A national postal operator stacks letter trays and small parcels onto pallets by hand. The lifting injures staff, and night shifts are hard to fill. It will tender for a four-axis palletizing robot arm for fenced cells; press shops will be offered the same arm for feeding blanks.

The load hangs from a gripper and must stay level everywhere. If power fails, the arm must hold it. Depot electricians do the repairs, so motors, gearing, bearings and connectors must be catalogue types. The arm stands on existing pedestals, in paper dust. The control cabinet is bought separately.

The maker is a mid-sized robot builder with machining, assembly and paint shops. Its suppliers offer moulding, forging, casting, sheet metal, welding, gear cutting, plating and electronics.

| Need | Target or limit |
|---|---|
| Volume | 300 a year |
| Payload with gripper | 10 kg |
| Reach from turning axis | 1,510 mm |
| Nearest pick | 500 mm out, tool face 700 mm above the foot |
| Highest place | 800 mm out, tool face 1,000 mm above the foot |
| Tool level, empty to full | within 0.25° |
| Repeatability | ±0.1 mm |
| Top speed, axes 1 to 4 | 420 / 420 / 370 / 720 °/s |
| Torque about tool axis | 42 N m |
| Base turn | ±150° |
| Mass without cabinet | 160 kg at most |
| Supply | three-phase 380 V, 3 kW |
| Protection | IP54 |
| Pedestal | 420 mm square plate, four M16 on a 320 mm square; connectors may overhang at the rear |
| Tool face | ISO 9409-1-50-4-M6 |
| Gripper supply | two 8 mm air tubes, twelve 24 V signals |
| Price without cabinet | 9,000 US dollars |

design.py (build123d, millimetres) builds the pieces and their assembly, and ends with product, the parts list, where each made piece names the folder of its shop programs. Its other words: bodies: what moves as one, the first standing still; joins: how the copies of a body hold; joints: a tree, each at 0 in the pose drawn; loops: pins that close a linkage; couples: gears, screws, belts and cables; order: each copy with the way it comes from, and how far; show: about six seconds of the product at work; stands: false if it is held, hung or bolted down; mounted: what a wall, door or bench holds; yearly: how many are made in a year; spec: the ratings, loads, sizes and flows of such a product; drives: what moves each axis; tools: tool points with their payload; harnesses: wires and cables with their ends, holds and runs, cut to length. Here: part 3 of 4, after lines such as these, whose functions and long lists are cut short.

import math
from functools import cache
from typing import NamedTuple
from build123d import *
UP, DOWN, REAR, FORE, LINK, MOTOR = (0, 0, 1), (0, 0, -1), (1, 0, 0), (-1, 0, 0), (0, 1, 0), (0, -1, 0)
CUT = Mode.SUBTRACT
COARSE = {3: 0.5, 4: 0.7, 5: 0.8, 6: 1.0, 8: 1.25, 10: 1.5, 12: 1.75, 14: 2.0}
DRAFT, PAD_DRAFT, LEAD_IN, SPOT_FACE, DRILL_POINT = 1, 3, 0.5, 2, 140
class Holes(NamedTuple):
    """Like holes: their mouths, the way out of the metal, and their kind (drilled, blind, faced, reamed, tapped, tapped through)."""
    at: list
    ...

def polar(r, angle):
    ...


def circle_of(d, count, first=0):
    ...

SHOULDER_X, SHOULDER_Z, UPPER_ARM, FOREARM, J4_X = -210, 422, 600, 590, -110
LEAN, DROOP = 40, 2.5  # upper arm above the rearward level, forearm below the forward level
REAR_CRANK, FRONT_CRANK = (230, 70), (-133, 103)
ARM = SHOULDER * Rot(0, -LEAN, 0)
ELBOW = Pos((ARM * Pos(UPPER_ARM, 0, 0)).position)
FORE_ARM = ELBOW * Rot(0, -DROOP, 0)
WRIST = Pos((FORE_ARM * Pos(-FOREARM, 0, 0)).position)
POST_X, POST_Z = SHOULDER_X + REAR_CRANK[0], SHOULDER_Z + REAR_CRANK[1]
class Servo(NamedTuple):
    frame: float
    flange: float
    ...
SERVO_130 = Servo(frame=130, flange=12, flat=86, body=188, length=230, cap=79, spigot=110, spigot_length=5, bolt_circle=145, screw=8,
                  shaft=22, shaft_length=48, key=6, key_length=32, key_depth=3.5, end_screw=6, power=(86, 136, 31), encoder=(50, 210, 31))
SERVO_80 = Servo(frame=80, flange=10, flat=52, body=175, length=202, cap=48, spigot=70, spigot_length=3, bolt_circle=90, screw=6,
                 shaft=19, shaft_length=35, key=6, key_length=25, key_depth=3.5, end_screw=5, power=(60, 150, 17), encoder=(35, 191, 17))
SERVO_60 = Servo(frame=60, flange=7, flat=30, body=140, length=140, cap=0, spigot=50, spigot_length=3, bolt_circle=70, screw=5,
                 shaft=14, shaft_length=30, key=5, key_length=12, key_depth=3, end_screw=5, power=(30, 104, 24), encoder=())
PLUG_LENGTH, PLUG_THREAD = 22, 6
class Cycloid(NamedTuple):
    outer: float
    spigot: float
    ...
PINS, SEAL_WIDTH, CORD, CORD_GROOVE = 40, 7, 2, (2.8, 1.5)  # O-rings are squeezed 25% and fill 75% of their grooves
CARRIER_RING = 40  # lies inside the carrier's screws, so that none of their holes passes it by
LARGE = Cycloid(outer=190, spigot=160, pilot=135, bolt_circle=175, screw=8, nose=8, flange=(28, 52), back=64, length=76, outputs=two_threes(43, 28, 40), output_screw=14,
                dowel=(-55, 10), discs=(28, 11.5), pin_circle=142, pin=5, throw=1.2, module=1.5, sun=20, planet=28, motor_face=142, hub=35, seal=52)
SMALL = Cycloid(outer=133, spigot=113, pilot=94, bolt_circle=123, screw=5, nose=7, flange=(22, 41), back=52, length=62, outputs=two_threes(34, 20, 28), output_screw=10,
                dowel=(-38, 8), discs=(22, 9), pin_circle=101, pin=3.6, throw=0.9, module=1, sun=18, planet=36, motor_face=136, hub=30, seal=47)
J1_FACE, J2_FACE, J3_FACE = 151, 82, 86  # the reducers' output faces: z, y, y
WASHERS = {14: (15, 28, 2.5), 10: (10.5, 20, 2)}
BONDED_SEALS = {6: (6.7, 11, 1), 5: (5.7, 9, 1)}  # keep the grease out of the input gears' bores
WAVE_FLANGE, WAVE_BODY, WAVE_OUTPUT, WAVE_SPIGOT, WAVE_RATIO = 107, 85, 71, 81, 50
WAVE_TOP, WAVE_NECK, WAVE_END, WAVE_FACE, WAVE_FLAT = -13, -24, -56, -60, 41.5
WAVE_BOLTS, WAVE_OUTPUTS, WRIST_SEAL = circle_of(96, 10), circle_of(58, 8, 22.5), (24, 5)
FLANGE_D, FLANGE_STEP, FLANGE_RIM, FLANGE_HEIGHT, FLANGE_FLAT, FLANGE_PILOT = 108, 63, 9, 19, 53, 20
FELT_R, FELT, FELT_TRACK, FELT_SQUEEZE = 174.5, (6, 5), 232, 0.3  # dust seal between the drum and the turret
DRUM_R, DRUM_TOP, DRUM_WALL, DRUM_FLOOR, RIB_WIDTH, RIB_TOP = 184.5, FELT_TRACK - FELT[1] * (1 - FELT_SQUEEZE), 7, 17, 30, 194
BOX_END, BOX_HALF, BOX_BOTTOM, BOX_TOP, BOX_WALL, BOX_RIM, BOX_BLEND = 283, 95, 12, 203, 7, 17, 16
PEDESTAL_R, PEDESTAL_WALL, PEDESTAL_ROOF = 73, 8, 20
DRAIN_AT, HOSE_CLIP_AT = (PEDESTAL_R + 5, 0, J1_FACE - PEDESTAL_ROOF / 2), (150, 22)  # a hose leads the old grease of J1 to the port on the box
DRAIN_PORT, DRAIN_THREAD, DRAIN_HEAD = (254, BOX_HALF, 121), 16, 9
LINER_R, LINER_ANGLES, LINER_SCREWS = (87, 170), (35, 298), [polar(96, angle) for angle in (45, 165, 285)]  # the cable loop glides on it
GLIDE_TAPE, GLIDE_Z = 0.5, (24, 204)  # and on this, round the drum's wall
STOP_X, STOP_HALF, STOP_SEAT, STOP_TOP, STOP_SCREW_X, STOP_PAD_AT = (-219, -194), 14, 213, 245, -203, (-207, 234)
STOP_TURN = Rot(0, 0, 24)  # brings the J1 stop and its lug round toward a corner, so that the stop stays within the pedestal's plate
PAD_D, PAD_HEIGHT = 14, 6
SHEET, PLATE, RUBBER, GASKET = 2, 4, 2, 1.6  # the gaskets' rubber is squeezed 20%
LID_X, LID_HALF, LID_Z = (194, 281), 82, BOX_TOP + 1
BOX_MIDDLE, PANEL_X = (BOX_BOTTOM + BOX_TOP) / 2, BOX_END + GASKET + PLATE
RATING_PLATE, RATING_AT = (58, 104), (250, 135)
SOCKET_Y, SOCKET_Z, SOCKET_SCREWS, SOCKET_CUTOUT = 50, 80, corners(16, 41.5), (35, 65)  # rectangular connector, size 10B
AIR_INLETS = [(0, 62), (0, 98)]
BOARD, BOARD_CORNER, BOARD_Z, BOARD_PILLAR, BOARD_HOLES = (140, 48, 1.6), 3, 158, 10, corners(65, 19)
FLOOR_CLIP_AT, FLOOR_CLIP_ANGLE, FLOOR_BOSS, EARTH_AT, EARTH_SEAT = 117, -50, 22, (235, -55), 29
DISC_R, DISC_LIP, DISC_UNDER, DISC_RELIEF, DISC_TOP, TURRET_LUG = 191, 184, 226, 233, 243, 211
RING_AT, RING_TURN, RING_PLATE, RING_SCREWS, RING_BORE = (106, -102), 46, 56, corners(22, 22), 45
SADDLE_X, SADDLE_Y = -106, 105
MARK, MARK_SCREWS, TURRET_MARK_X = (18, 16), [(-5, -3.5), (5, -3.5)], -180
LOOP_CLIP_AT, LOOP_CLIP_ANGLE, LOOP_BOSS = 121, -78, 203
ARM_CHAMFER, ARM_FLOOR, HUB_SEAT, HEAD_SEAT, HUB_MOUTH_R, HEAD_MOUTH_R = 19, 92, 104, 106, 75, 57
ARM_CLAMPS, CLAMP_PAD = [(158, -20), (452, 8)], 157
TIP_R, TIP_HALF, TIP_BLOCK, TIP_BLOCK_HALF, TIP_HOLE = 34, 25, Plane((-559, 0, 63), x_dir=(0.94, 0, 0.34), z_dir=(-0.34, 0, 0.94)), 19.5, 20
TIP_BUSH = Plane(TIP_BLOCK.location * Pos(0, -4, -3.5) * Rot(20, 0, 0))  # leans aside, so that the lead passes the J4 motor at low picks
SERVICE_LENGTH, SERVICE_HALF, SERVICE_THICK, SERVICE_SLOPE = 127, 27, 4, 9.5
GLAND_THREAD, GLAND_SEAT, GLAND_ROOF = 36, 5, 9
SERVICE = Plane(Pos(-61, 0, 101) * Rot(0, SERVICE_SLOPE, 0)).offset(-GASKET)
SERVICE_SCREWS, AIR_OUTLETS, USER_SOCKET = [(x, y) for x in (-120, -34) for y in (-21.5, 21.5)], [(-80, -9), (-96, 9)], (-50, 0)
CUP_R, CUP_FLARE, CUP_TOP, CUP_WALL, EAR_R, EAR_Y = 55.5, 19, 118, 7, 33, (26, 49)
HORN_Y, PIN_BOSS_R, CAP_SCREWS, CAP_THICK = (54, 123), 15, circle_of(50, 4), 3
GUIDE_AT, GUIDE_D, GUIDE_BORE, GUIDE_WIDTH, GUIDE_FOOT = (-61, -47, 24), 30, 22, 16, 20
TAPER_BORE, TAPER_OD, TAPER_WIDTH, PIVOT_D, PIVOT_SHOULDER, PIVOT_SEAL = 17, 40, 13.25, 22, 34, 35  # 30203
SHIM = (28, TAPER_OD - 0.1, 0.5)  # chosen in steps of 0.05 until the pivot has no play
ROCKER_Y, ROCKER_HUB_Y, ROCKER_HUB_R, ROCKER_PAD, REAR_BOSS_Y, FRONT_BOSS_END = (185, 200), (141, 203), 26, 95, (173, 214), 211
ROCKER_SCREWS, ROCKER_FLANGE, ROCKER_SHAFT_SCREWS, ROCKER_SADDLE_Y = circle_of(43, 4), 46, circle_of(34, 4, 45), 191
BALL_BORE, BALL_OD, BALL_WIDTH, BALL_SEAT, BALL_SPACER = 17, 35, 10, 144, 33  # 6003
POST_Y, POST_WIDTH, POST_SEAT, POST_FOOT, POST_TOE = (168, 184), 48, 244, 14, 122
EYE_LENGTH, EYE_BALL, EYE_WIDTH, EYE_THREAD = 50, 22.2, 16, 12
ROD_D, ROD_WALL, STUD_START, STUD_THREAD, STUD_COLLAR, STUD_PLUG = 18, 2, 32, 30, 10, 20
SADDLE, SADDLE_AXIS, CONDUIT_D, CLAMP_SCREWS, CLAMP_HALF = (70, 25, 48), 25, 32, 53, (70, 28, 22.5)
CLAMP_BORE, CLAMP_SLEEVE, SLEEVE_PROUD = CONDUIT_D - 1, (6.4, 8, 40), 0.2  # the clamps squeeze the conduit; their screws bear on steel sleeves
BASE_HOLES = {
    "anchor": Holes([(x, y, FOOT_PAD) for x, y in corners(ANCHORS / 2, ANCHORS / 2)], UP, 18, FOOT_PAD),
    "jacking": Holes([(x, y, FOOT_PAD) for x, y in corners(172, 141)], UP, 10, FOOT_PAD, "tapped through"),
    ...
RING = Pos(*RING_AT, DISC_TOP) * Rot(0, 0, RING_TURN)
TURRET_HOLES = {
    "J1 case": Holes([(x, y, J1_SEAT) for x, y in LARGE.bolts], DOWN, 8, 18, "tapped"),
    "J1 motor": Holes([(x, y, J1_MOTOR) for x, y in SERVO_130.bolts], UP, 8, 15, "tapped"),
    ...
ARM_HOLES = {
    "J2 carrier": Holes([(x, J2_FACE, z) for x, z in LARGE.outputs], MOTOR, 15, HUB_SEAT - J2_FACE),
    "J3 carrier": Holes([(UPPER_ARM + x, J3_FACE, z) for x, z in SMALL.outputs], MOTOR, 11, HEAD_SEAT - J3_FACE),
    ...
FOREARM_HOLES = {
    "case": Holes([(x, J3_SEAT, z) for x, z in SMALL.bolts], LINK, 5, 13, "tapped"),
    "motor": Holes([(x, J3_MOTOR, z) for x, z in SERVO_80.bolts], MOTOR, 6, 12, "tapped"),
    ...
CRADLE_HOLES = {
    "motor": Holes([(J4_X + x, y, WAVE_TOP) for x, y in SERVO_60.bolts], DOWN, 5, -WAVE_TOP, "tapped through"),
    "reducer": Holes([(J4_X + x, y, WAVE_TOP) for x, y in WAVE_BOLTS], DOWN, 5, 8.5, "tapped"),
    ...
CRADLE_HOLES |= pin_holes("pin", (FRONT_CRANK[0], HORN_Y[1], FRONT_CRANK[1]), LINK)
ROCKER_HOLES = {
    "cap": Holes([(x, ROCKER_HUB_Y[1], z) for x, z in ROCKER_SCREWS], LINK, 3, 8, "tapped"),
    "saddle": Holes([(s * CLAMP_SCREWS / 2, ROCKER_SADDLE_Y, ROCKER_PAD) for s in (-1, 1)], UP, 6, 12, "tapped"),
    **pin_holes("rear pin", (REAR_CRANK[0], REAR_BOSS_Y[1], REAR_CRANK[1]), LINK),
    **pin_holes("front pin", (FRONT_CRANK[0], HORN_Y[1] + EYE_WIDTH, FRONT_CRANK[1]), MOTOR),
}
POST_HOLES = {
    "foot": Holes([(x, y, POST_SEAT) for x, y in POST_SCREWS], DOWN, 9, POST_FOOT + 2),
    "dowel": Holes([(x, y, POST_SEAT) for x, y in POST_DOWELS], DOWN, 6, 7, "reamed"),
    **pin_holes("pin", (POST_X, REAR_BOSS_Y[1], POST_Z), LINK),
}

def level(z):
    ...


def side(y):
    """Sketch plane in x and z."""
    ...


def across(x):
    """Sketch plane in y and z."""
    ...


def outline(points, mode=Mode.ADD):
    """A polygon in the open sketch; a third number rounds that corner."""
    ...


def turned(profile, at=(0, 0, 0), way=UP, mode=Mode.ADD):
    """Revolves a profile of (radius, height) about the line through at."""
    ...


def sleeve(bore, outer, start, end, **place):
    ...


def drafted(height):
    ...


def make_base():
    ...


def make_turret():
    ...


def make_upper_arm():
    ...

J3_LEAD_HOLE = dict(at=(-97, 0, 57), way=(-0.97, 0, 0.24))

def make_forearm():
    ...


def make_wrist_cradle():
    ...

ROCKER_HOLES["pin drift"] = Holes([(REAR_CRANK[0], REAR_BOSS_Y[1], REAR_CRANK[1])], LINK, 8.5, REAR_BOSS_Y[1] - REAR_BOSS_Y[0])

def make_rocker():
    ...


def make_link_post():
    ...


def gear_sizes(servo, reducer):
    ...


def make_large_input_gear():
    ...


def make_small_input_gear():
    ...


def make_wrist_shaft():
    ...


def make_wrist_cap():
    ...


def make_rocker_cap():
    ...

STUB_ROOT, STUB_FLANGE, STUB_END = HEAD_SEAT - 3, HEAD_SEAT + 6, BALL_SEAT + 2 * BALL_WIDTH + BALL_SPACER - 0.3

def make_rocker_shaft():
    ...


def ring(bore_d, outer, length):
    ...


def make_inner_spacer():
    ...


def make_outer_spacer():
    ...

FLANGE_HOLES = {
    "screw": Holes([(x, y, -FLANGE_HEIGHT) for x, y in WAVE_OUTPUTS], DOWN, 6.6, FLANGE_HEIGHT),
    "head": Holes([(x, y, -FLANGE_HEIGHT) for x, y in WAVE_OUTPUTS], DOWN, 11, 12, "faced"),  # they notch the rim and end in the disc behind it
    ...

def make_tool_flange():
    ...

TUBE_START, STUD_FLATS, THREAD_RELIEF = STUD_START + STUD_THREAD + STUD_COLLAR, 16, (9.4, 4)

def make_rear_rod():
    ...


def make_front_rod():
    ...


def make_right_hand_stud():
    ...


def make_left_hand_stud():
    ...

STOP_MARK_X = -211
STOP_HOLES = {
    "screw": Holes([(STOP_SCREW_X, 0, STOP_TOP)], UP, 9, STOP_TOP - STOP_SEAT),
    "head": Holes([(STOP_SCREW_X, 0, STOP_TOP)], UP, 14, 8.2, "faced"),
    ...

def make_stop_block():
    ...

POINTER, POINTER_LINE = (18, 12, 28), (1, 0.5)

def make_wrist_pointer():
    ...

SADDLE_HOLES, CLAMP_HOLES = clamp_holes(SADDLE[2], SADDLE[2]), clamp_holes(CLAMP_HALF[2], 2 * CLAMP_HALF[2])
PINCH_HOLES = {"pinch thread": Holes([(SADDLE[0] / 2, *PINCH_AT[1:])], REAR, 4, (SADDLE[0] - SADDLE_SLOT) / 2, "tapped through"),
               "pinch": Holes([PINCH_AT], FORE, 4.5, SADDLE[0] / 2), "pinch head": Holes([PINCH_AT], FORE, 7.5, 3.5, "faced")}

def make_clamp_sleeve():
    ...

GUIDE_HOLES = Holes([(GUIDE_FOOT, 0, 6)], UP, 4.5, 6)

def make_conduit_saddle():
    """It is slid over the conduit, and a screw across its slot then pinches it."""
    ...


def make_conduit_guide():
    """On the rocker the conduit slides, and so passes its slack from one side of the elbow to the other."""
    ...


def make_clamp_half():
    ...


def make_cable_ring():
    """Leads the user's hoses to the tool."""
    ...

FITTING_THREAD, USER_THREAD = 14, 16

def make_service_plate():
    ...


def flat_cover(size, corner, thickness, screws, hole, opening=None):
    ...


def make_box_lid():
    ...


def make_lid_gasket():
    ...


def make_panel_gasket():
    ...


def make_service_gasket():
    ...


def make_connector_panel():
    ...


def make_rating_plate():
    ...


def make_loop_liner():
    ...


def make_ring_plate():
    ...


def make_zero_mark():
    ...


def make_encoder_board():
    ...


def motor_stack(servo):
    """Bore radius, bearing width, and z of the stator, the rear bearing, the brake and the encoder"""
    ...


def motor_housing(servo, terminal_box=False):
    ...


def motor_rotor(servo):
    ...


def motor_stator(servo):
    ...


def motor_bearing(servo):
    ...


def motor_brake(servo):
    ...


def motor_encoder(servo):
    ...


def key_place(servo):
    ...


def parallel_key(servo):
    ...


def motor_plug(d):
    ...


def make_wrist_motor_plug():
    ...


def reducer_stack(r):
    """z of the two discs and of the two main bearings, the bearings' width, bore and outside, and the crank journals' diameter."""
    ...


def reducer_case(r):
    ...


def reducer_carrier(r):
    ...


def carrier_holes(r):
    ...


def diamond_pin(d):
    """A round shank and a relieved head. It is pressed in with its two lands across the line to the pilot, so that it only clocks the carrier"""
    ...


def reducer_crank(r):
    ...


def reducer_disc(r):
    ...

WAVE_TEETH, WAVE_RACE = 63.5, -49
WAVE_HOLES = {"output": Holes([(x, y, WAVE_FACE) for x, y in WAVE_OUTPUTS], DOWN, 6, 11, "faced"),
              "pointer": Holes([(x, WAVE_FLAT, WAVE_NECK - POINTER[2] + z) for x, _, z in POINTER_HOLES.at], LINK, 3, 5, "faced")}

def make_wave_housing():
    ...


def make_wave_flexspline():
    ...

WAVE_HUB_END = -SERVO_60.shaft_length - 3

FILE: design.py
def make_wave_generator():
    cam, shaft = WAVE_TEETH / 2 - 0.85, SERVO_60.shaft / 2
    with BuildPart() as generator:
        turned([(shaft, -12), (13, -12), (13, -18), (22, -18), (22, -17), (cam, -17), (cam, -26), (22, -26), (22, -25), (13, -25), (13, WAVE_HUB_END), (2.75, WAVE_HUB_END),
                (2.75, -SERVO_60.shaft_length), (shaft, -SERVO_60.shaft_length)])
        with BuildSketch(level(-SERVO_60.shaft_length)):
            Rectangle(shaft + 2.3, SERVO_60.key, align=(Align.MIN, Align.CENTER))
        extrude(amount=20, mode=CUT)
    return generator.part


# ---- Bought: standard parts
HEADS = {3: (5.5, 2.5), 4: (7, 3), 5: (8.5, 4), 6: (10, 5), 8: (13, 6), 10: (16, 8), 14: (21, 12)}


def hexagon(flats, start, end, mode=Mode.ADD):
    with BuildSketch(level(start)) as face:
        RegularPolygon(flats / 2, 6, major_radius=False)
    extrude(face.sketch, amount=end - start, mode=mode)


@cache
def cap_screw(d, length):
    (head, key), tip = HEADS[d], min(0.12 * d, 0.6)
    with BuildPart() as screw:
        turned([(0, -length), (d / 2 - tip, -length), (d / 2, tip - length), (d / 2, 0), (head / 2, 0), (head / 2, 0.9 * d), (head / 2 - 0.1 * d, d), (0, d)])
        hexagon(key, 0.45 * d, d, CUT)
    return screw.part


def nut(d, flats, height):
    with BuildPart() as part:
        hexagon(flats, 0, height)
        sleeve(0, d, 0, height, mode=CUT)
    return part.part


PIN_SHOULDER, PIN_THREAD = 25, 16


def make_rod_pin():
    with BuildPart() as pin:
        turned([(0, 9), (8, 9), (9, 8), (9, 0), (5.99, 0), (5.99, -PIN_SHOULDER), (5, -PIN_SHOULDER), (5, -PIN_SHOULDER - PIN_THREAD), (0, -PIN_SHOULDER - PIN_THREAD)])
        hexagon(6, 4, 9, CUT)
    return pin.part


def make_button_screw():
    with BuildPart() as screw:
        turned([(0, -12), (3, -12), (3, 0), (5.25, 0), (5.25, 0.8), (4.2, 2.6, 2), (2.6, 3.3), (0, 3.3)])
        hexagon(4, 1.2, 3.3, CUT)
    return screw.part


def make_grease_plug():
    with BuildPart() as plug:
        turned([(0, -8), (5, -8), (5, 0), (7, 0), (7, 2.5), (6.5, 3), (0, 3)])
        hexagon(5, -2, 3, CUT)
    return plug.part


HOSE_D, DRAIN_SOCKET, DRAIN_ELBOW = 8, 22, (12, 16)


def make_drain_port():
    with BuildPart() as port:
        hexagon(24, 0, DRAIN_HEAD)
        turned([(0, -DRAIN_SOCKET), (6.5, -DRAIN_SOCKET), (6.5, -9), (DRAIN_THREAD / 2, -9), (DRAIN_THREAD / 2, 0), (0, 0)])
        sleeve(0, 6, -DRAIN_SOCKET, 0, mode=CUT)
        sleeve(0, 10, 0, DRAIN_HEAD, mode=CUT)
    return port.part


def make_drain_elbow():
    rise, reach = DRAIN_ELBOW
    with BuildPart() as elbow:
        hexagon(14, 0, 5)
        turned([(0, -7), (5, -7), (5, 0), (6.5, 0), (6.5, rise + 7, 2), (0, rise + 7)])
        sleeve(0, 12, 0, reach, at=(0, 0, rise), way=REAR)
        sleeve(0, 5, 0, reach, at=(0, 0, rise), way=REAR, mode=CUT)
        sleeve(0, 6, -7, rise + 3, mode=CUT)
    return elbow.part


def make_stop_pad():
    with BuildPart() as pad:
        turned([(0, -4), (2, -4), (2, 0), (PAD_D / 2, 0), (PAD_D / 2, PAD_HEIGHT, 1), (0, PAD_HEIGHT)])
    return pad.part


def o_ring(bore_d):
    with BuildPart() as part:
        Torus((bore_d + CORD) / 2, CORD / 2)
    return part.part


def lip_seal(d, outer, width):
    """The air side lies on z = 0."""
    r, room = d / 2, (outer - d) / 2
    shell = [(0.93, 0), (1, 0.1), (1, 0.9), (0.93, 1), (0.76, 1), (0.72, 0.95), (0.72, 0.28)]
    lip = [(0.3, 0.28), (0.25, 0.42), (0.3, 0.56), (0.3, 0.76), (0.36, 0.8), (0.36, 0.88), (0.3, 0.95), (0.23, 0.95), (0, 0.72), (0.205, 0.28), (0.22, 0)]
    with BuildPart() as seal:
        turned([(r + a * room, b * width) for a, b in shell] + [(r + a * width, b * width) for a, b in lip])
    return seal.part


def make_taper_cup():
    with BuildPart() as part:
        turned([(15.45, 0), (TAPER_OD / 2, 0, 1), (TAPER_OD / 2, 11), (18.02, 11)])
    return part.part


def make_taper_cone():
    with BuildPart() as part:
        turned([(TAPER_BORE / 2, 1.25), (11.6, 1.25), (11.6, 2.8), (11, 2.8), (12.3, 11), (14, 11), (14, TAPER_WIDTH), (TAPER_BORE / 2, TAPER_WIDTH, 1)])
        with Locations(*[Rot(0, 0, 360 * k / 14) * Pos(14.25, 0, 6.9) * Rot(0, 11.05, 0) for k in range(14)]):
            Cone(2.55, 2.85, 8.2)
    return part.part


def make_rod_eye():
    with BuildPart() as eye:
        turned([(0, -6), (15, -6, 1.8), (15, 6, 1.8), (0, 6)], way=LINK)
        turned([(0, -EYE_LENGTH), (8.75, -EYE_LENGTH), (8.75, -22), (5.9, -13), (0, -13)])
        hexagon(19, -EYE_LENGTH, 6.5 - EYE_LENGTH)
        sleeve(0, EYE_THREAD, -EYE_LENGTH, 22 - EYE_LENGTH, mode=CUT)
        Sphere(EYE_BALL / 2 + 0.03, rotation=(90, 0, 0), mode=CUT)
    return eye.part


def make_rod_ball():
    with BuildPart() as ball:
        Sphere(EYE_BALL / 2, rotation=(90, 0, 0))
        sleeve(12, EYE_BALL + 2, -EYE_WIDTH / 2, EYE_WIDTH / 2, way=LINK, mode=Mode.INTERSECT)
    return ball.part


# ---- Bought: connectors and cable fittings. Panel parts stand on z = 0, long side along y.
SOCKET_HEIGHT, HOOD_SIZE, HOOD_END, LEVER_PIVOT, LEVER_HOOK = 28, (43, 73), 97, (15, 21), (15, 37)


def make_socket_housing():
    with BuildPart() as housing:
        add(flat_cover((HOOD_SIZE[0], 93), 4, 4, SOCKET_SCREWS, 4.5))
        with BuildSketch():
            RectangleRounded(*HOOD_SIZE, 4)
        extrude(amount=SOCKET_HEIGHT)
        for s in (-1, 1):
            sleeve(0, 7, -25, 25, at=(0, s * LEVER_PIVOT[0], LEVER_PIVOT[1]), way=REAR)
        Box(*SOCKET_CUTOUT, 2 * SOCKET_HEIGHT, mode=CUT)
    return housing.part


def socket_insert(columns):
    with BuildPart() as insert:
        with BuildSketch(level(8)):
            Rectangle(*SOCKET_CUTOUT)
        extrude(amount=SOCKET_HEIGHT - 8)
        with BuildSketch(level(SOCKET_HEIGHT)):
            with GridLocations(27 / columns, 7.5, columns, 6):
                Rectangle(2, 2)
        extrude(amount=-12, mode=CUT)
    return insert.part


def make_socket_lever():
    with BuildPart() as lever:
        with BuildSketch(across(0)):
            outline([(10, 16, 4), (20, 17), (25, 22, 4), (46, 22), (46, 31), (30, 32, 8), (21, 42, 6), (10, 42, 1), (17, 34), (17, 28), (10, 26, 2)])
            with Locations(LEVER_PIVOT, LEVER_HOOK):
                Circle(3.5, mode=CUT)
        extrude(amount=24, both=True)
        with Locations((0, 0, 30)):
            Box(44, 88, 40, mode=CUT)
    return lever.part


HOOD_ENTRY, TOP_ENTRY, SIDE_ENTRY = (18, 25), level(HOOD_END), Plane((0, -31, 78), x_dir=REAR, z_dir=(0, -0.956, 0.292))


def cable_hood(entry):
    half = HOOD_SIZE[1] / 2
    with BuildPart() as hood:
        for wall, mode in ((0, Mode.ADD), (3, CUT)):
            with BuildSketch(across(0)):
                edge = [(half - wall, SOCKET_HEIGHT), (half - wall, 60), (half - 11.3 - wall, HOOD_END - wall)]
                outline(edge + [(-y, z) for y, z in edge[::-1]])
            extrude(amount=HOOD_SIZE[0] / 2 - wall, both=True, mode=mode)
            for s in (-1, 1) if not wall else ():
                sleeve(0, 7, -25, 25, at=(0, s * LEVER_HOOK[0], LEVER_HOOK[1]), way=REAR)
        sleeve(0, HOOD_ENTRY[1], -5, 1, at=entry.origin, way=entry.z_dir, mode=CUT)
    return hood.part


def make_hood_gland():
    with BuildPart() as gland:
        turned([(0, -4), (12.5, -4), (12.5, 0), (14, 0), (14, 18), (15.5, 18), (15.5, 27, 6), (0, 27)])
        hexagon(30, 0, 4)
        hexagon(31, 8, 19)
        sleeve(0, 16, -4, 27, mode=CUT)
    return gland.part


GLAND_HEIGHT = 35


def make_conduit_gland():
    with BuildPart() as gland:
        turned([(0, -GLAND_ROOF), (GLAND_THREAD / 2, -GLAND_ROOF), (GLAND_THREAD / 2, 15), (23, 15), (23, GLAND_HEIGHT, 1), (0, GLAND_HEIGHT)])
        hexagon(43, 0, 15)
        sleeve(0, CONDUIT_D, 0, GLAND_HEIGHT, mode=CUT)
        sleeve(0, CONDUIT_D - 1, -GLAND_ROOF, 0, mode=CUT)
    return gland.part


ELBOW_DROP, ELBOW_REACH, UNION_REACH = 8, 12, 16


def air_fitting(elbow):
    """A bulkhead push-in fitting for 8 mm tube, whose collar bears on z = 0 from below."""
    with BuildPart() as fitting:
        turned([(0, -2), (8, -2), (8, 0), (FITTING_THREAD / 2, 0), (FITTING_THREAD / 2, 14), (5.5, 14), (5.5, 16), (7, 16), (7, 18), (0, 18)])
        sleeve(0, 12, -ELBOW_DROP - 6.5 if elbow else -UNION_REACH, -2)
        if elbow:
            sleeve(0, 11, 0, ELBOW_REACH, at=(0, 0, -ELBOW_DROP), way=REAR)
            sleeve(0, 5, 0, ELBOW_REACH, at=(0, 0, -ELBOW_DROP), way=REAR, mode=CUT)
        sleeve(0, 6, -ELBOW_DROP - 3 if elbow else -UNION_REACH, 18, mode=CUT)
        sleeve(0, 8, 2, 18, mode=CUT)
    return fitting.part


USER_SHELL = (10, 13)


def make_user_socket():
    with BuildPart() as socket:
        sleeve(0, USER_SHELL[0], -SERVICE_THICK - USER_SHELL[1], 0)  # angled back shell
        turned([(0, -SERVICE_THICK), (USER_THREAD / 2, -SERVICE_THICK), (USER_THREAD / 2, 0), (12, 0), (12, 3), (11, 3), (11, 14, 1), (8, 14), (8, 6), (0, 6)])
        with BuildSketch(level(6)):
            with Locations(*circle_of(11, 9), *circle_of(4, 3)):
                Circle(0.6)
        extrude(amount=-5, mode=CUT)
    return socket.part


LOOP_D, LEAD_D, CLIP_TAB = 27, 12, 2


def clip_eye(d):
    return d / 2 + 10, 0, d / 2 + 2


def retaining_clip(d):
    with BuildPart() as clip:
        with BuildSketch(side(0)):
            with Locations((-8, 0)):
                Rectangle(clip_eye(d)[0] + 8, CLIP_TAB, align=Align.MIN)
            with Locations(clip_eye(d)[::2]):
                Circle(d / 2 + 2)
                Circle(d / 2, mode=CUT)
        extrude(amount=7.5, both=True)
        sleeve(0, 6.6, 0, CLIP_TAB, mode=CUT)
    return clip.part


def make_glide_tape():
    wall = [(DRUM_R - DRUM_WALL - drafted(DRUM_TOP + 19) * (z - DRUM_FLOOR) / (DRUM_TOP + 30 - DRUM_FLOOR), z) for z in GLIDE_Z]
    with BuildPart() as tape:
        with BuildSketch(Plane.XZ.rotated((0, 0, LINER_ANGLES[0]))):
            outline([*wall, *[(r - GLIDE_TAPE, z) for r, z in wall[::-1]]])
        revolve(axis=Axis.Z, revolution_arc=360 - 2 * LINER_ANGLES[0])
    return tape.part


def cable_bush(d, hole):
    with BuildPart() as bush:
        turned([(d / 2 + 1, 0), (hole / 2, 0), (hole / 2, -5), (d / 2 + 1, -5), (d / 2, -4), (d / 2, -1)])
    return bush.part


# ---- Places
def place(at, way, x_dir=None):
    return Plane(at, x_dir=x_dir, z_dir=way).location


def over(holes, lift, frame=Location()):
    """Places for what is screwed into holes, lift above their mouths."""
    return [frame * place(at, holes.out) * Pos(0, 0, lift) for at in holes.at]


class Drive(NamedTuple):
    """A motor with its cycloidal reducer: the carrier's place, the case's turn on it, and the way in which the motor's sockets point."""
    servo: Servo
    reducer: Cycloid
    carrier: Location
    turn: float
    sockets: float

    @property
    def case(self):
        return self.carrier * Rot(0, 0, self.turn)

    @property
    def motor(self):
        return self.case * Pos(0, 0, self.reducer.motor_face) * Rot(0, 0, self.sockets)

    @property
    def rotor(self):
        return self.case * Pos(0, 0, self.reducer.motor_face) * Rot(0, 0, -self.turn * self.reducer.ratio)

    @property
    def cranks(self):
        return [self.carrier * Pos(s * self.reducer.crank, 0, 0) * Rot(0, 0, PINS * self.turn) for s in (1, -1)]

    @property
    def discs(self):
        return [self.carrier * Rot(0, 0, half) * Pos(*polar(self.reducer.throw, PINS * self.turn), z) for half, z in zip((0, 180), reducer_stack(self.reducer)[0])]

    @property
    def main_bearings(self):
        return [self.case * Pos(0, 0, z) for z in reducer_stack(self.reducer)[1]]

    @property
    def dowel(self):
        return self.carrier * Pos(self.reducer.dowel[0], 0, -self.reducer.dowel[1])

    @property
    def gear_tip(self):
        return self.rotor * place((0, 0, gear_sizes(self.servo, self.reducer).tip), DOWN)

    @property
    def gear_screw(self):
        return self.gear_tip * Pos(0, 0, BONDED_SEALS[self.servo.end_screw][2])

    @property
    def seal(self):
        return self.motor * Pos(0, 0, -self.servo.spigot_length - 4) * Rot(180, 0, 0)


def sockets(motor, servo):
    return [motor * place((x, 0, z), REAR, UP) for x, z, _ in filter(None, (servo.power, servo.encoder))]


def motor_bearings(motor, servo):
    return [motor * Pos(0, 0, z) for z in (0, motor_stack(servo)[3])]


J1 = Drive(SERVO_130, LARGE, Pos(0, 0, J1_FACE), 0, -90)
J2 = Drive(SERVO_130, LARGE, ARM * place((0, J2_FACE, 0), MOTOR, REAR), -LEAN, -90)
J3 = Drive(SERVO_80, SMALL, ARM * place((UPPER_ARM, J3_FACE, 0), MOTOR, REAR), DROOP - LEAN, 180)
J4 = WRIST * Pos(J4_X, 0, 0)
J4_MOTOR, FLANGE = J4 * Rot(0, 0, -90), J4 * Pos(0, 0, WAVE_FACE)
EARS = [WRIST * place((0, 0, 0), way, REAR) for way in (MOTOR, LINK)]
STUB, ROCKER_AXIS = ARM * place((UPPER_ARM, 0, 0), LINK, REAR), ELBOW * place((0, 0, 0), LINK, REAR)
REAR_ROD = Pos(POST_X, REAR_BOSS_Y[1] + EYE_WIDTH / 2, POST_Z) * Rot(0, 90 - LEAN, 0)
FRONT_ROD = ELBOW * Pos(FRONT_CRANK[0], HORN_Y[1] + EYE_WIDTH / 2, FRONT_CRANK[1]) * Rot(0, -90 - DROOP, 0)
RIGHT_ENDS = [REAR_ROD, FRONT_ROD]  # at the balls, with z along the rod
LEFT_ENDS = [REAR_ROD * Pos(0, 0, UPPER_ARM) * Rot(0, 180, 0), FRONT_ROD * Pos(0, 0, FOREARM) * Rot(0, 180, 0)]
PANEL_AT = place((BOX_END, 0, BOX_MIDDLE), REAR, LINK)
SOCKETS = [place((PANEL_X, s * SOCKET_Y, SOCKET_Z), REAR, LINK) for s in (-1, 1)]
INLETS = [place((BOX_END + GASKET, y, z), REAR, LINK) for y, z in AIR_INLETS]
BOARD_AT = place((BOX_END + GASKET - BOARD_PILLAR, 0, BOARD_Z), FORE, MOTOR)
SERVICE_AT = FORE_ARM * SERVICE.location * Pos(0, 0, GASKET)
GLAND_AT = FORE_ARM * SERVICE.location * Pos(0, 0, GLAND_SEAT)
OUTLETS = [SERVICE_AT * Pos(x, y, 0) for x, y in AIR_OUTLETS]
SADDLES = [Pos(SADDLE_X, -SADDLE_Y, DISC_TOP), ELBOW * Pos(0, ROCKER_SADDLE_Y, ROCKER_PAD), Pos(SADDLE_X, SADDLE_Y, DISC_TOP)]
CLAMPS = [ARM * place((x, CLAMP_PAD + CLAMP_HALF[2], z), LINK, UP) for x, z in ARM_CLAMPS]
FLOOR_CLIP = Rot(0, 0, FLOOR_CLIP_ANGLE) * Pos(FLOOR_CLIP_AT, 0, FLOOR_BOSS)
LOOP_CLIP = Rot(0, 0, LOOP_CLIP_ANGLE) * Pos(LOOP_CLIP_AT, 0, LOOP_BOSS) * Rot(180, 0, 0)
DECK_CLIP = Pos(TURRET_HOLES["tie"].at[0]) * Rot(0, 0, -90)
HOSE_CLIP = Pos(*HOSE_CLIP_AT, FLOOR_BOSS) * Rot(0, 0, -90)
DRAIN, PORT = place(DRAIN_AT, REAR, DOWN), over(BASE_HOLES["port"], 0)[0]
J2_WASHERS, J3_WASHERS = over(carrier_holes(LARGE), HUB_SEAT - J2_FACE, J2.carrier), over(carrier_holes(SMALL), HEAD_SEAT - J3_FACE, J3.carrier)
STOP_PADS = [*over(STOP_HOLES["near pad"], 0, STOP_TURN), *over(STOP_HOLES["far pad"], 0, STOP_TURN), *over(TURRET_HOLES["stop pad"], 0), *over(FOREARM_HOLES["stop pad"], 0, FORE_ARM),
             *over(TURRET_HOLES["rear pad"], 0), *over(CRADLE_HOLES["rise pad"], 0, WRIST), *over(CRADLE_HOLES["droop pad"], 0, WRIST)]
GUIDE = WRIST * Pos(GUIDE_AT) * Rot(0, 0, 90)
BUSHES = [FORE_ARM * place(**J3_LEAD_HOLE), FORE_ARM * TIP_BUSH.location]
EARTH_LUG, LOCK_WASHER = Pos(*EARTH_AT, EARTH_SEAT + 1), (6.4, 11, 0.7)
FACE_RING = Pos(0, 0, CORD_GROOVE[1] - CORD / 2)

# Socket cap screws: thread, length, places
SCREWS = {
    "J1 case screw": (8, 40, over(TURRET_HOLES["J1 case"], LARGE.flange[1] - LARGE.flange[0])),
    "J2 case screw": (8, 40, over(TURRET_HOLES["J2 case"], LARGE.flange[1] - LARGE.flange[0])),
    "J3 case screw": (5, 30, over(FOREARM_HOLES["case"], SMALL.flange[1] - SMALL.flange[0], FORE_ARM)),
    "J1 carrier screw": (14, 40, over(carrier_holes(LARGE), PEDESTAL_ROOF - SPOT_FACE, J1.carrier)),
    "J2 carrier screw": (14, 45, [at * Pos(0, 0, WASHERS[14][2]) for at in J2_WASHERS]),
    "J3 carrier screw": (10, 35, [at * Pos(0, 0, WASHERS[10][2]) for at in J3_WASHERS]),
    "J1 motor screw": (8, 25, over(TURRET_HOLES["J1 motor"], SERVO_130.flange)),
    "J2 motor screw": (8, 25, over(TURRET_HOLES["J2 motor"], SERVO_130.flange)),
    "J3 motor screw": (6, 20, over(FOREARM_HOLES["motor"], SERVO_80.flange, FORE_ARM)),
    "J4 motor screw": (5, 16, [J4 * Pos(x, y, SERVO_60.flange) for x, y in SERVO_60.bolts]),
    "J1 gear screw": (6, 40, [J1.gear_screw]),
    "J2 gear screw": (6, 40, [J2.gear_screw]),
    "J3 gear screw": (5, 60, [J3.gear_screw]),
    "J4 gear screw": (5, 12, [J4 * place((0, 0, WAVE_HUB_END), DOWN)]),
    "J4 case screw": (5, 18, over(CRADLE_HOLES["reducer"], WAVE_TOP - WAVE_NECK, WRIST)),
    "Flange screw": (6, 16, over(FLANGE_HOLES["head"], -FLANGE_HOLES["head"].depth, FLANGE)),
    "Near cap screw": (4, 12, over(CRADLE_HOLES["near cap"], CAP_THICK, WRIST)),
    "Far cap screw": (4, 12, over(CRADLE_HOLES["far cap"], CAP_THICK, WRIST)),
    "Cable ring screw": (4, 14, over(CRADLE_HOLES["guide"], GUIDE_HOLES.depth, WRIST)),
    "Pointer screw": (3, 16, over(WAVE_HOLES["pointer"], POINTER[1], J4)),
    "Flange mark screw": (3, 8, over(FLANGE_HOLES["mark"], SHEET, FLANGE)),
    "Turret mark screw": (3, 8, over(TURRET_HOLES["mark"], SHEET)),
    "Stop mark screw": (3, 8, over(STOP_HOLES["mark"], SHEET, STOP_TURN)),
    "Stop screw": (8, 35, over(STOP_HOLES["head"], -STOP_HOLES["head"].depth, STOP_TURN)),
    "Rocker shaft screw": (5, 18, over(ARM_HOLES["rocker shaft"], STUB_FLANGE - STUB_ROOT, ARM)),
    "Rocker cap screw": (3, 10, over(ROCKER_HOLES["cap"], CAP_THICK, ELBOW)),
    "Rocker saddle screw": (6, 50, over(SADDLE_HOLES["head"], SLEEVE_PROUD - SADDLE_HOLES["head"].depth, SADDLES[1])),
    "Saddle screw": (6, 50, [at for saddle in SADDLES[::2] for at in over(SADDLE_HOLES["head"], SLEEVE_PROUD - SADDLE_HOLES["head"].depth, saddle)]),
    "Clamp screw": (6, 50, [at for clamp in CLAMPS for at in over(CLAMP_HOLES["head"], SLEEVE_PROUD - CLAMP_HOLES["head"].depth, clamp)]),
    "Post screw": (8, 25, over(TURRET_HOLES["post"], POST_FOOT)),
    "Ring screw": (6, 12, over(TURRET_HOLES["ring"], SHEET)),
    "Service screw": (4, 12, over(FOREARM_HOLES["service"], GASKET + SERVICE_THICK, FORE_ARM)),
    "Lid screw": (4, 10, over(BASE_HOLES["lid"], GASKET + SHEET)),
    "Panel screw": (5, 12, over(BASE_HOLES["panel"], GASKET + PLATE)),
    "Rating screw": (3, 6, over(BASE_HOLES["rating"], 1)),
    "Socket screw": (4, 8, [at * Pos(x, y, 4) for at in SOCKETS for x, y in SOCKET_SCREWS]),
    "Pillar screw": (3, 8, [BOARD_AT * place((x, y, -BOARD_PILLAR - PLATE), DOWN) for x, y in BOARD_HOLES]),
    "Board screw": (3, 6, [BOARD_AT * Pos(x, y, BOARD[2]) for x, y in BOARD_HOLES]),
    "Floor clip screw": (6, 12, [FLOOR_CLIP * Pos(0, 0, CLIP_TAB)]),
    "Loop clip screw": (6, 12, [LOOP_CLIP * Pos(0, 0, CLIP_TAB)]),
    "Deck clip screw": (6, 10, [DECK_CLIP * Pos(0, 0, CLIP_TAB)]),
    "Hose clip screw": (6, 12, [HOSE_CLIP * Pos(0, 0, CLIP_TAB)]),
    "Liner screw": (5, 10, over(BASE_HOLES["liner"], SHEET)),
    "Pinch screw": (4, 50, [at for saddle in SADDLES[::2] for at in over(PINCH_HOLES["pinch head"], -PINCH_HOLES["pinch head"].depth, saddle)]),
    "Earth screw": (6, 10, [EARTH_LUG * Pos(0, 0, LOCK_WASHER[2])]),
}


def screws(name):
    d, length, places = SCREWS[name]
    return [at * cap_screw(d, length) for at in places]


def each(places, piece):
    return [at * piece for at in places]


if __name__ == "__main__":
    large = (J1, J2)
    eye, saddle = make_rod_eye(), make_conduit_saddle()
    assembly = Compound(children=[
        Location() * make_base(),  # Base-1
        Location() * make_turret(),  # Turret-1
        ARM * make_upper_arm(),  # Upper arm-1
        FORE_ARM * make_forearm(),  # Forearm-1
        WRIST * make_wrist_cradle(),  # Wrist cradle-1
        ELBOW * make_rocker(),  # Rocker-1
        Location() * make_link_post(),  # Link post-1
        FLANGE * make_tool_flange(),  # Tool flange-1

        J1.motor * motor_housing(SERVO_130, terminal_box=True),  # J1 motor housing-1
        J2.motor * motor_housing(SERVO_130),  # J2 motor housing-1
        *each([j.rotor for j in large], motor_rotor(SERVO_130)),  # Large rotor
        *each([j.motor for j in large], motor_stator(SERVO_130)),  # Large stator
        *each([j.motor for j in large], motor_brake(SERVO_130)),  # Large brake
        *each([j.motor for j in large], motor_encoder(SERVO_130)),  # Large encoder
        *each([at for j in large for at in motor_bearings(j.motor, SERVO_130)], motor_bearing(SERVO_130)),  # Large motor bearing

        *each([at for j in large for at in sockets(j.motor, SERVO_130)], motor_plug(SERVO_130.power[2])),  # Large motor plug
        *each([j.rotor * key_place(SERVO_130) for j in large], parallel_key(SERVO_130)),  # Large key
        *each([j.rotor for j in large], make_large_input_gear()),  # Large input gear
        *each([j.seal for j in large], lip_seal(LARGE.hub, LARGE.seal, SEAL_WIDTH)),  # Large input seal
        *each([j.motor * FACE_RING for j in large], o_ring(SERVO_130.spigot + 2)),  # Large motor O-ring
        *each([j.case for j in large], reducer_case(LARGE)),  # Large reducer case
        *each([j.carrier for j in large], reducer_carrier(LARGE)),  # Large reducer carrier
        *each([at for j in large for at in j.cranks], reducer_crank(LARGE)),  # Large reducer crank
        *each([at for j in large for at in j.discs], reducer_disc(LARGE)),  # Large cycloid disc
        *each([at for j in large for at in j.main_bearings], ring(*reducer_stack(LARGE)[3:5], reducer_stack(LARGE)[2])),  # Large main bearing
        *each([j.case * Pos(0, 0, LARGE.flange[1] + 4 + CORD_GROOVE[0] / 2) for j in large], o_ring(LARGE.spigot - 3)),  # Large case O-ring
        *each([j.carrier * FACE_RING for j in large], o_ring(CARRIER_RING)),  # Large carrier O-ring
        *each([j.gear_tip for j in large], ring(*BONDED_SEALS[SERVO_130.end_screw])),  # Large bonded seal
        *each([j.dowel for j in large], diamond_pin(LARGE.dowel[1])),  # Large carrier dowel
        *each(J2_WASHERS, ring(*WASHERS[LARGE.output_screw])),  # J2 carrier washer

        J3.motor * motor_housing(SERVO_80),  # J3 motor housing-1
        J3.rotor * motor_rotor(SERVO_80),  # Small rotor-1
        J3.motor * motor_stator(SERVO_80),  # Small stator-1
        J3.motor * motor_brake(SERVO_80),  # Small brake-1
        J3.motor * motor_encoder(SERVO_80),  # Small encoder-1
        *each(motor_bearings(J3.motor, SERVO_80), motor_bearing(SERVO_80)),  # Small motor bearing
        *each(sockets(J3.motor, SERVO_80), motor_plug(SERVO_80.power[2])),  # Small motor plug
        J3.rotor * key_place(SERVO_80) * parallel_key(SERVO_80),  # Small key-1
        J3.rotor * make_small_input_gear(),  # Small input gear-1
        J3.seal * lip_seal(SMALL.hub, SMALL.seal, SEAL_WIDTH),  # Small input seal-1
        J3.motor * FACE_RING * o_ring(SERVO_80.spigot + 2),  # Small motor O-ring-1
        J3.case * reducer_case(SMALL),  # Small reducer case-1
        J3.carrier * reducer_carrier(SMALL),  # Small reducer carrier-1
        *each(J3.cranks, reducer_crank(SMALL)),  # Small reducer crank
        *each(J3.discs, reducer_disc(SMALL)),  # Small cycloid disc
        *each(J3.main_bearings, ring(*reducer_stack(SMALL)[3:5], reducer_stack(SMALL)[2])),  # Small main bearing
        J3.case * Pos(0, 0, SMALL.flange[1] + 4 + CORD_GROOVE[0] / 2) * o_ring(SMALL.spigot - 3),  # Small case O-ring-1
        J3.carrier * FACE_RING * o_ring(CARRIER_RING),  # Small carrier O-ring-1
        J3.gear_tip * ring(*BONDED_SEALS[SERVO_80.end_screw]),  # Small bonded seal-1
        J3.dowel * diamond_pin(SMALL.dowel[1]),  # Small carrier dowel-1
        *each(J3_WASHERS, ring(*WASHERS[SMALL.output_screw])),  # J3 carrier washer

        J4_MOTOR * motor_housing(SERVO_60),  # J4 motor housing-1
        J4_MOTOR * motor_rotor(SERVO_60),  # Wrist rotor-1
        J4_MOTOR * motor_stator(SERVO_60),  # Wrist stator-1
        J4_MOTOR * motor_brake(SERVO_60),  # Wrist brake-1
        J4_MOTOR * motor_encoder(SERVO_60),  # Wrist encoder-1
        *each(motor_bearings(J4_MOTOR, SERVO_60), motor_bearing(SERVO_60)),  # Wrist motor bearing
        sockets(J4_MOTOR, SERVO_60)[0] * make_wrist_motor_plug(),  # Wrist motor plug-1
        J4_MOTOR * key_place(SERVO_60) * parallel_key(SERVO_60),  # Wrist key-1
        J4 * place((0, 0, -4), DOWN) * lip_seal(SERVO_60.shaft, *WRIST_SEAL),  # Wrist input seal-1
        J4 * FACE_RING * o_ring(SERVO_60.spigot + 2),  # Wrist motor O-ring-1
        J4_MOTOR * make_wave_generator(),  # Wave generator-1
        J4 * make_wave_housing(),  # Circular spline-1
        J4 * make_wave_flexspline(),  # Flexspline-1
        J4 * place((0, 0, WAVE_TOP), DOWN) * FACE_RING * o_ring(WAVE_SPIGOT + 2),  # Wrist case O-ring-1

        EARS[0] * make_wrist_shaft(),  # Wrist shaft-1
        *each([at * Pos(0, 0, EAR_Y[0] + 0.5) for at in EARS], lip_seal(PIVOT_D, PIVOT_SEAL, SEAL_WIDTH)),  # Pivot seal
        *each([at * place((0, 0, PIVOT_SHOULDER + TAPER_WIDTH), DOWN) for at in EARS], make_taper_cone()),  # Pivot bearing cone
        *each([at * place((0, 0, PIVOT_SHOULDER + TAPER_WIDTH), DOWN) for at in EARS], make_taper_cup()),  # Pivot bearing cup
        *each([at * Pos(0, 0, PIVOT_SHOULDER + TAPER_WIDTH) for at in EARS], ring(*SHIM)),  # Pivot shim
        *each([at * Pos(0, 0, EAR_Y[1]) for at in EARS], make_wrist_cap()),  # Wrist cap

        STUB * make_rocker_shaft(),  # Rocker shaft-1
        *each([STUB * Pos(0, 0, BALL_SEAT + k * (BALL_WIDTH + BALL_SPACER)) for k in range(2)], ring(BALL_BORE, 22.8, BALL_WIDTH)),  # Rocker inner ring
        *each([STUB * Pos(0, 0, BALL_SEAT + k * (BALL_WIDTH + BALL_SPACER)) for k in range(2)], ring(22.9, BALL_OD, BALL_WIDTH)),  # Rocker outer ring
        STUB * Pos(0, 0, BALL_SEAT + BALL_WIDTH) * make_inner_spacer(),  # Inner spacer-1
        STUB * Pos(0, 0, BALL_SEAT + BALL_WIDTH) * make_outer_spacer(),  # Outer spacer-1
        STUB * Pos(0, 0, STUB_END + 0.3) * ring(6.6, 22, 2),  # End washer-1
        STUB * Pos(0, 0, STUB_END + 2.3) * make_button_screw(),  # End screw-1
        ROCKER_AXIS * Pos(0, 0, ROCKER_HUB_Y[1]) * make_rocker_cap(),  # Rocker cap-1
        *each(over(TURRET_HOLES["post dowel"], -6), ring(0, 6, 12)),  # Post dowel
        REAR_ROD * Pos(0, 0, TUBE_START) * make_rear_rod(),  # Rear rod-1
        FRONT_ROD * Pos(0, 0, TUBE_START) * make_front_rod(),  # Front rod-1
        *each([at * Pos(0, 0, STUD_START) for at in RIGHT_ENDS], make_right_hand_stud()),  # Right-hand stud
        *each([at * Pos(0, 0, STUD_START) for at in LEFT_ENDS], make_left_hand_stud()),  # Left-hand stud
        *each([at * Pos(0, 0, EYE_LENGTH) for at in RIGHT_ENDS], nut(EYE_THREAD, 18, 6)),  # Right-hand nut
        *each([at * Pos(0, 0, EYE_LENGTH) for at in LEFT_ENDS], nut(EYE_THREAD, 18, 6)),  # Left-hand nut
        *each([at * Rot(0, 180, 0) for at in RIGHT_ENDS], eye),  # Right-hand eye
        *each([at * Rot(0, 180, 0) for at in LEFT_ENDS], eye),  # Left-hand eye
        *each(RIGHT_ENDS, make_rod_ball()),  # Right-hand ball
        *each(LEFT_ENDS, make_rod_ball()),  # Left-hand ball
        *each(over(POST_HOLES["pin"], EYE_WIDTH) + over(ROCKER_HOLES["rear pin"], EYE_WIDTH, ELBOW) + over(ROCKER_HOLES["front pin"], EYE_WIDTH, ELBOW)
              + over(CRADLE_HOLES["pin"], EYE_WIDTH, WRIST), make_rod_pin()),  # Rod pin

        STOP_TURN * make_stop_block(),  # Stop block-1
        *each(STOP_PADS, make_stop_pad()),  # Stop pad
        *each([STOP_TURN * place((STOP_MARK_X, 0, STOP_TOP), UP, MOTOR), STOP_TURN * place((TURRET_MARK_X, 0, DISC_TOP), UP, LINK),
               FLANGE * place((0, FLANGE_FLAT, -FLANGE_RIM / 2 - MARK_SCREWS[0][1]), LINK, FORE)], make_zero_mark()),  # Zero mark
        J4 * Pos(0, WAVE_FLAT, WAVE_NECK - POINTER[2]) * make_wrist_pointer(),  # Wrist pointer-1
        *each([PORT * Pos(0, 0, DRAIN_HEAD), *over(TURRET_HOLES["J1 grease"], 0), *over(TURRET_HOLES["J2 grease"], 0), *over(ARM_HOLES["grease"], 0, ARM),
               *over(FOREARM_HOLES["grease"], 0, FORE_ARM)], make_grease_plug()),  # Grease plug

        Pos(0, 0, DRUM_TOP) * ring(2 * FELT_R, 2 * (FELT_R + FELT[0]), FELT[1]),  # Felt seal-1
        Pos(sum(LID_X) / 2, 0, LID_Z) * make_lid_gasket(),  # Lid gasket-1
        Pos(sum(LID_X) / 2, 0, LID_Z + GASKET) * make_box_lid(),  # Box lid-1
        PANEL_AT * make_panel_gasket(),  # Panel gasket-1
        PANEL_AT * Pos(0, 0, GASKET) * make_connector_panel(),  # Connector panel-1
        place((RATING_AT[0], -BOX_HALF, RATING_AT[1]), MOTOR, REAR) * make_rating_plate(),  # Rating plate-1
        PORT * make_drain_port(),  # Drain port-1
        DRAIN * make_drain_elbow(),  # Drain elbow-1
        HOSE_CLIP * retaining_clip(HOSE_D),  # Hose clip-1
        Pos(0, 0, DRUM_FLOOR) * make_loop_liner(),  # Loop liner-1
        Location() * make_glide_tape(),  # Glide tape-1
        *each(SOCKETS, make_socket_housing()),  # Socket housing
        SOCKETS[0] * socket_insert(4),  # Power insert-1
        SOCKETS[1] * socket_insert(6),  # Signal insert-1
        *each([at * Rot(0, 0, turn) for at in SOCKETS for turn in (0, 180)], make_socket_lever()),  # Socket lever
        SOCKETS[0] * cable_hood(TOP_ENTRY),  # Power hood-1
        SOCKETS[0] * TOP_ENTRY.location * cable_bush(*HOOD_ENTRY),  # Hood grommet-1
        SOCKETS[1] * cable_hood(SIDE_ENTRY),  # Signal hood-1
        SOCKETS[1] * SIDE_ENTRY.location * make_hood_gland(),  # Hood gland-1
        *each(INLETS, air_fitting(elbow=False)),  # Air inlet
        *each(OUTLETS, air_fitting(elbow=True)),  # Air outlet
        *each([at * Pos(0, 0, PLATE) for at in INLETS] + [at * Pos(0, 0, SERVICE_THICK) for at in OUTLETS], nut(FITTING_THREAD, 17, 4)),  # Fitting nut
        *each([BOARD_AT * Pos(x, y, -BOARD_PILLAR) for x, y in BOARD_HOLES], nut(3, 5.5, BOARD_PILLAR)),  # Board pillar
        BOARD_AT * make_encoder_board(),  # Encoder board-1
        *each([FLOOR_CLIP, LOOP_CLIP, DECK_CLIP], retaining_clip(LOOP_D)),  # Loop clip
        EARTH_LUG * ring(*LOCK_WASHER),  # Earth lock washer-1
        RING * cable_bush(LOOP_D, RING_BORE),  # Turret grommet-1
        RING * make_ring_plate(),  # Ring plate-1
        SADDLES[0] * saddle,  # Conduit saddle-1
        SADDLES[1] * make_conduit_guide(),  # Conduit guide-1
        SADDLES[2] * saddle,  # Pale saddle-1
        *each([at * Rot(turn, 0, 0) for turn in (180, 0) for at in CLAMPS], make_clamp_half()),  # Clamp half
        *each([at * Pos(0, 0, -CLAMP_SLEEVE[2]) for name in ("Saddle", "Clamp", "Rocker saddle") for at in SCREWS[name + " screw"][2]], make_clamp_sleeve()),  # Clamp sleeve
        FORE_ARM * SERVICE.location * make_service_gasket(),  # Service gasket-1
        SERVICE_AT * make_service_plate(),  # Service plate-1
        GLAND_AT * make_conduit_gland(),  # Conduit gland-1
        SERVICE_AT * Pos(*USER_SOCKET, SERVICE_THICK) * make_user_socket(),  # User socket-1
        *each(BUSHES, cable_bush(LEAD_D, TIP_HOLE)),  # Lead bush
        GUIDE * make_cable_ring(),  # Cable ring-1

        *screws("J1 case screw"),  # J1 case screw
        *screws("J2 case screw"),  # J2 case screw
        *screws("J3 case screw"),  # J3 case screw
        *screws("J1 carrier screw"),  # J1 carrier screw
        *screws("J2 carrier screw"),  # J2 carrier screw
        *screws("J3 carrier screw"),  # J3 carrier screw
        *screws("J1 motor screw"),  # J1 motor screw
        *screws("J2 motor screw"),  # J2 motor screw
        *screws("J3 motor screw"),  # J3 motor screw
        *screws("J4 motor screw"),  # J4 motor screw
        *screws("J1 gear screw"),  # J1 gear screw
        *screws("J2 gear screw"),  # J2 gear screw
        *screws("J3 gear screw"),  # J3 gear screw
        *screws("J4 gear screw"),  # J4 gear screw
        *screws("J4 case screw"),  # J4 case screw
        *screws("Flange screw"),  # Flange screw
        *screws("Near cap screw"),  # Near cap screw
        *screws("Far cap screw"),  # Far cap screw
        *screws("Cable ring screw"),  # Cable ring screw
        *screws("Pointer screw"),  # Pointer screw
        *screws("Flange mark screw"),  # Flange mark screw
        *screws("Turret mark screw"),  # Turret mark screw
        *screws("Stop mark screw"),  # Stop mark screw
        *screws("Stop screw"),  # Stop screw
        *screws("Rocker shaft screw"),  # Rocker shaft screw
        *screws("Rocker cap screw"),  # Rocker cap screw
        *screws("Rocker saddle screw"),  # Rocker saddle screw
        *screws("Saddle screw"),  # Saddle screw
        *screws("Clamp screw"),  # Clamp screw
        *screws("Post screw"),  # Post screw
        *screws("Ring screw"),  # Ring screw
        *screws("Service screw"),  # Service screw
        *screws("Lid screw"),  # Lid screw
        *screws("Panel screw"),  # Panel screw
        *screws("Rating screw"),  # Rating screw
        *screws("Socket screw"),  # Socket screw
        *screws("Pillar screw"),  # Pillar screw
        *screws("Board screw"),  # Board screw
        *screws("Floor clip screw"),  # Floor clip screw
        *screws("Loop clip screw"),  # Loop clip screw
        *screws("Deck clip screw"),  # Deck clip screw
        *screws("Hose clip screw"),  # Hose clip screw
        *screws("Liner screw"),  # Liner screw
        *screws("Pinch screw"),  # Pinch screw
        *screws("Earth screw"),  # Earth screw
    ])


# ---- The product
def copies(name, *numbers):
    """Those copies of a piece; all of them, if it is a screw."""
    return [f"{name}-{k}" for k in numbers or range(1, len(SCREWS[name][2]) + 1)]


def all_screws(*names):
    return [copy for name in names for copy in copies(name + " screw")]


def point(frame, *at):
    return [round(v, 3) for v in (frame * Pos(*at) if at else frame).position]


def way(frame, direction=UP):
    return [round(v, 5) for v in (frame * Pos(direction)).position - frame.position]


def thread(male, d, pitch, start, end, **more):
    return {"male": male, "d": d, "pitch": pitch, "from": [0, 0, start], "to": [0, 0, end], **more}


def tapped(holes):
    return [{"male": False, "d": holes.d, "pitch": holes.pitch, "from": list(at), "to": list(Vector(at) - Vector(holes.out) * holes.depth)} for at in holes.at]


def made(name, material, finish, **more):
    return {name: {"folder": name.lower().replace(" ", "_").replace("-", "_"), "material": material, "finish": finish, **more}}


def bought(what, material, finish, grams, *threads):
    return {"bought": what, "material": material, "finish": finish, "grams": grams, **({"threads": list(threads)} if threads else {})}


WHITE, BLACK, SILVER, STEEL = "#e2e2e2 paint", "#232323 paint", "#dde3e8 paint", "alloy steel 42CrMo4"
IRON, CAST_ALUMINIUM, ALUMINIUM = "ductile iron", "aluminium A356", "aluminium 6061-T6"


def motor_pieces(size, joints, servo, what, grams):
    ports = [t for x, z, d in filter(None, (servo.power, servo.encoder)) for t in tapped(Holes([(x, 0, z)], REAR, d - 5, PLUG_THREAD - 1, fine=1))]
    end = thread(False, servo.end_screw, COARSE[servo.end_screw], -servo.shaft_length, 3 * servo.end_screw - servo.shaft_length)
    return {**{f"{joint} motor housing": bought(what, ALUMINIUM, BLACK, round(0.25 * grams), *ports) for joint in joints},
            f"{size} rotor": bought(what, STEEL, "bright steel", round(0.22 * grams), end),
            f"{size} stator": bought(what, "electrical steel M270-35A", "copper", round(0.35 * grams)),
            f"{size} brake": bought(what, STEEL, "zinc steel", round(0.13 * grams)),
            f"{size} encoder": bought(what, "PBT-GF30", "green plastic", round(0.01 * grams)),
            f"{size} motor bearing": bought(what, "bearing steel 100Cr6", "ground steel", round(0.02 * grams)),
            f"{size} key": bought(f"parallel key DIN6885 A {servo.key} x {servo.key} x {servo.key_length}, steel C45", "steel C45", "bright steel", round(0.0075 * servo.key ** 2 * servo.key_length, 1)),
            f"{size} motor O-ring": {"bought": f"ORING {servo.spigot + 2}x{CORD}"}}


def reducer_pieces(size, r, what, grams):
    return {f"{size} reducer case": bought(what, STEEL, "blackened steel", round(0.32 * grams)),
            f"{size} reducer carrier": bought(what, STEEL, "ground steel", round(0.38 * grams), *tapped(carrier_holes(r))),
            f"{size} reducer crank": bought(what, "case-hardening steel 16MnCr5", "ground steel", round(0.03 * grams)),
            f"{size} cycloid disc": bought(what, "bearing steel 100Cr6", "bright steel", round(0.09 * grams)),
            f"{size} main bearing": bought(what, "bearing steel 100Cr6", "ground steel", round(0.03 * grams)),
            f"{size} input seal": bought(f"rotary shaft seal {r.hub} x {r.seal} x {SEAL_WIDTH}, type A, FKM", "rubber FKM", "black rubber", 17),
            f"{size} case O-ring": {"bought": f"ORING {r.spigot - 3}x{CORD}"},
            f"{size} carrier dowel": bought(f"diamond locating pin {r.dowel[1]} x {2 * r.dowel[1]}, shank p6, head g6, hardened and ground", "bearing steel 100Cr6", "ground steel",
                                            round(0.01 * r.dowel[1] ** 3)),
            f"{size} carrier O-ring": {"bought": f"ORING {CARRIER_RING}x{CORD}"}}


WAVE = "strain wave reducer, housed unit 25 with crossed roller bearing, 50 to 1, 51 N m"
TAPER = "taper roller bearing 30203, 17 x 40 x 13.25"
SOCKET = "heavy-duty modular connector size 10B with flange gasket, levers, hood and cable clamp; power 24 + PE, 400 V 16 A; signals 36, 10 A"
PIECES = {
    **made("Base", IRON, WHITE), **made("Turret", IRON, WHITE), **made("Upper arm", CAST_ALUMINIUM, WHITE),
    **made("Forearm", CAST_ALUMINIUM, WHITE, threads=tapped(FOREARM_HOLES["gland"])),
    **made("Wrist cradle", CAST_ALUMINIUM, WHITE), **made("Rocker", CAST_ALUMINIUM, SILVER), **made("Link post", IRON, SILVER),
    **made("Tool flange", "steel C45", "blackened steel"),
    **made("Large input gear", "case-hardening steel 16MnCr5", "ground steel"), **made("Small input gear", "case-hardening steel 16MnCr5", "ground steel"),
    **made("Wrist shaft", STEEL, "bright steel"), **made("Rocker shaft", STEEL, "zinc steel"),
    **made("Wrist cap", ALUMINIUM, WHITE), **made("Rocker cap", ALUMINIUM, BLACK),
    **made("Inner spacer", "steel C45", "bright steel"), **made("Outer spacer", "steel C45", "bright steel"),
    **made("Rear rod", "structural steel S355", "chrome"), **made("Front rod", "structural steel S355", "chrome"),
    **made("Right-hand stud", "structural steel S355", "chrome"), **made("Left-hand stud", "structural steel S355", "chrome"),
    **made("Stop block", "steel C45", WHITE), **made("Zero mark", "aluminium 5052-H32", WHITE), **made("Wrist pointer", ALUMINIUM, WHITE),
    **made("Box lid", "steel DC01", BLACK), **made("Connector panel", "mild steel S235", WHITE), **made("Ring plate", "steel DC01", WHITE),
    **made("Lid gasket", "rubber NBR", "black rubber"), **made("Panel gasket", "rubber NBR", "black rubber"), **made("Service gasket", "rubber NBR", "light grey rubber"),
    **made("Rating plate", "aluminium 5052-H32", "aluminium"), **made("Service plate", ALUMINIUM, WHITE), **made("Loop liner", "acetal (POM)", "white plastic"),
    **made("Encoder board", "FR4", "green plastic"), **made("Clamp sleeve", "structural steel S355", "zinc steel"),
    **made("Conduit saddle", "acetal (POM)", "black plastic"), **made("Pale saddle", "acetal (POM)", "#d8d8d8 plastic", folder="conduit_saddle"),
    **made("Conduit guide", "acetal (POM)", "black plastic"), **made("Clamp half", "acetal (POM)", "black plastic"), **made("Cable ring", "acetal (POM)", "black plastic"),
    **motor_pieces("Large", ("J1", "J2"), SERVO_130, "AC servo motor 130 frame, 230 long, 1.5 kW, 9.55 N m, 4000 rpm top, 380 V 6.5 A, 24 V brake of 16 N m, 17-bit multi-turn encoder", 9500),
    **motor_pieces("Small", ("J3",), SERVO_80, "AC servo motor 80 frame, 750 W, 2.4 N m, 5000 rpm top, 380 V 2.6 A, 24 V brake of 4 N m, 17-bit multi-turn encoder", 3500),
    **motor_pieces("Wrist", ("J4",), SERVO_60, "AC servo motor 60 frame, 400 W, 1.27 N m, 6000 rpm top, 380 V 1.6 A, 24 V brake of 1.5 N m, 17-bit multi-turn encoder", 1600),
    **reducer_pieces("Large", LARGE, "two-stage cycloidal reducer size 40, 57 to 1, 412 N m", 9300),
    **reducer_pieces("Small", SMALL, "two-stage cycloidal reducer size 25, 81 to 1, 245 N m", 3800),
    **{f"{size} bonded seal": bought("bonded seal M{}, {} x {} x {}, nitrile, 400 bar".format(d, *BONDED_SEALS[d]), "mild steel S235", "zinc steel", 0.4)
       for size, d in (("Large", SERVO_130.end_screw), ("Small", SERVO_80.end_screw))},
    "Circular spline": bought(WAVE, STEEL, WHITE, 850, *tapped(WAVE_HOLES["pointer"])),
    "Flexspline": bought(WAVE, STEEL, "ground steel", 480, *tapped(WAVE_HOLES["output"])),
    "Wave generator": bought(WAVE, STEEL, "ground steel", 170),
    "Wrist case O-ring": {"bought": f"ORING {WAVE_SPIGOT + 2}x{CORD}"},
    "Wrist input seal": bought("rotary shaft seal 14 x 24 x 5, type A, FKM", "rubber FKM", "black rubber", 4),
    "Large motor plug": bought("angled servo plug M23, 7 pins, keyed, 630 V 20 A", "zinc", BLACK, 70, thread(True, 26, 1, 0, 1 - PLUG_THREAD)),
    "Small motor plug": bought("angled servo plug M17, 7 pins, keyed, 630 V 7 A", "zinc", BLACK, 25, thread(True, 12, 1, 0, 1 - PLUG_THREAD)),
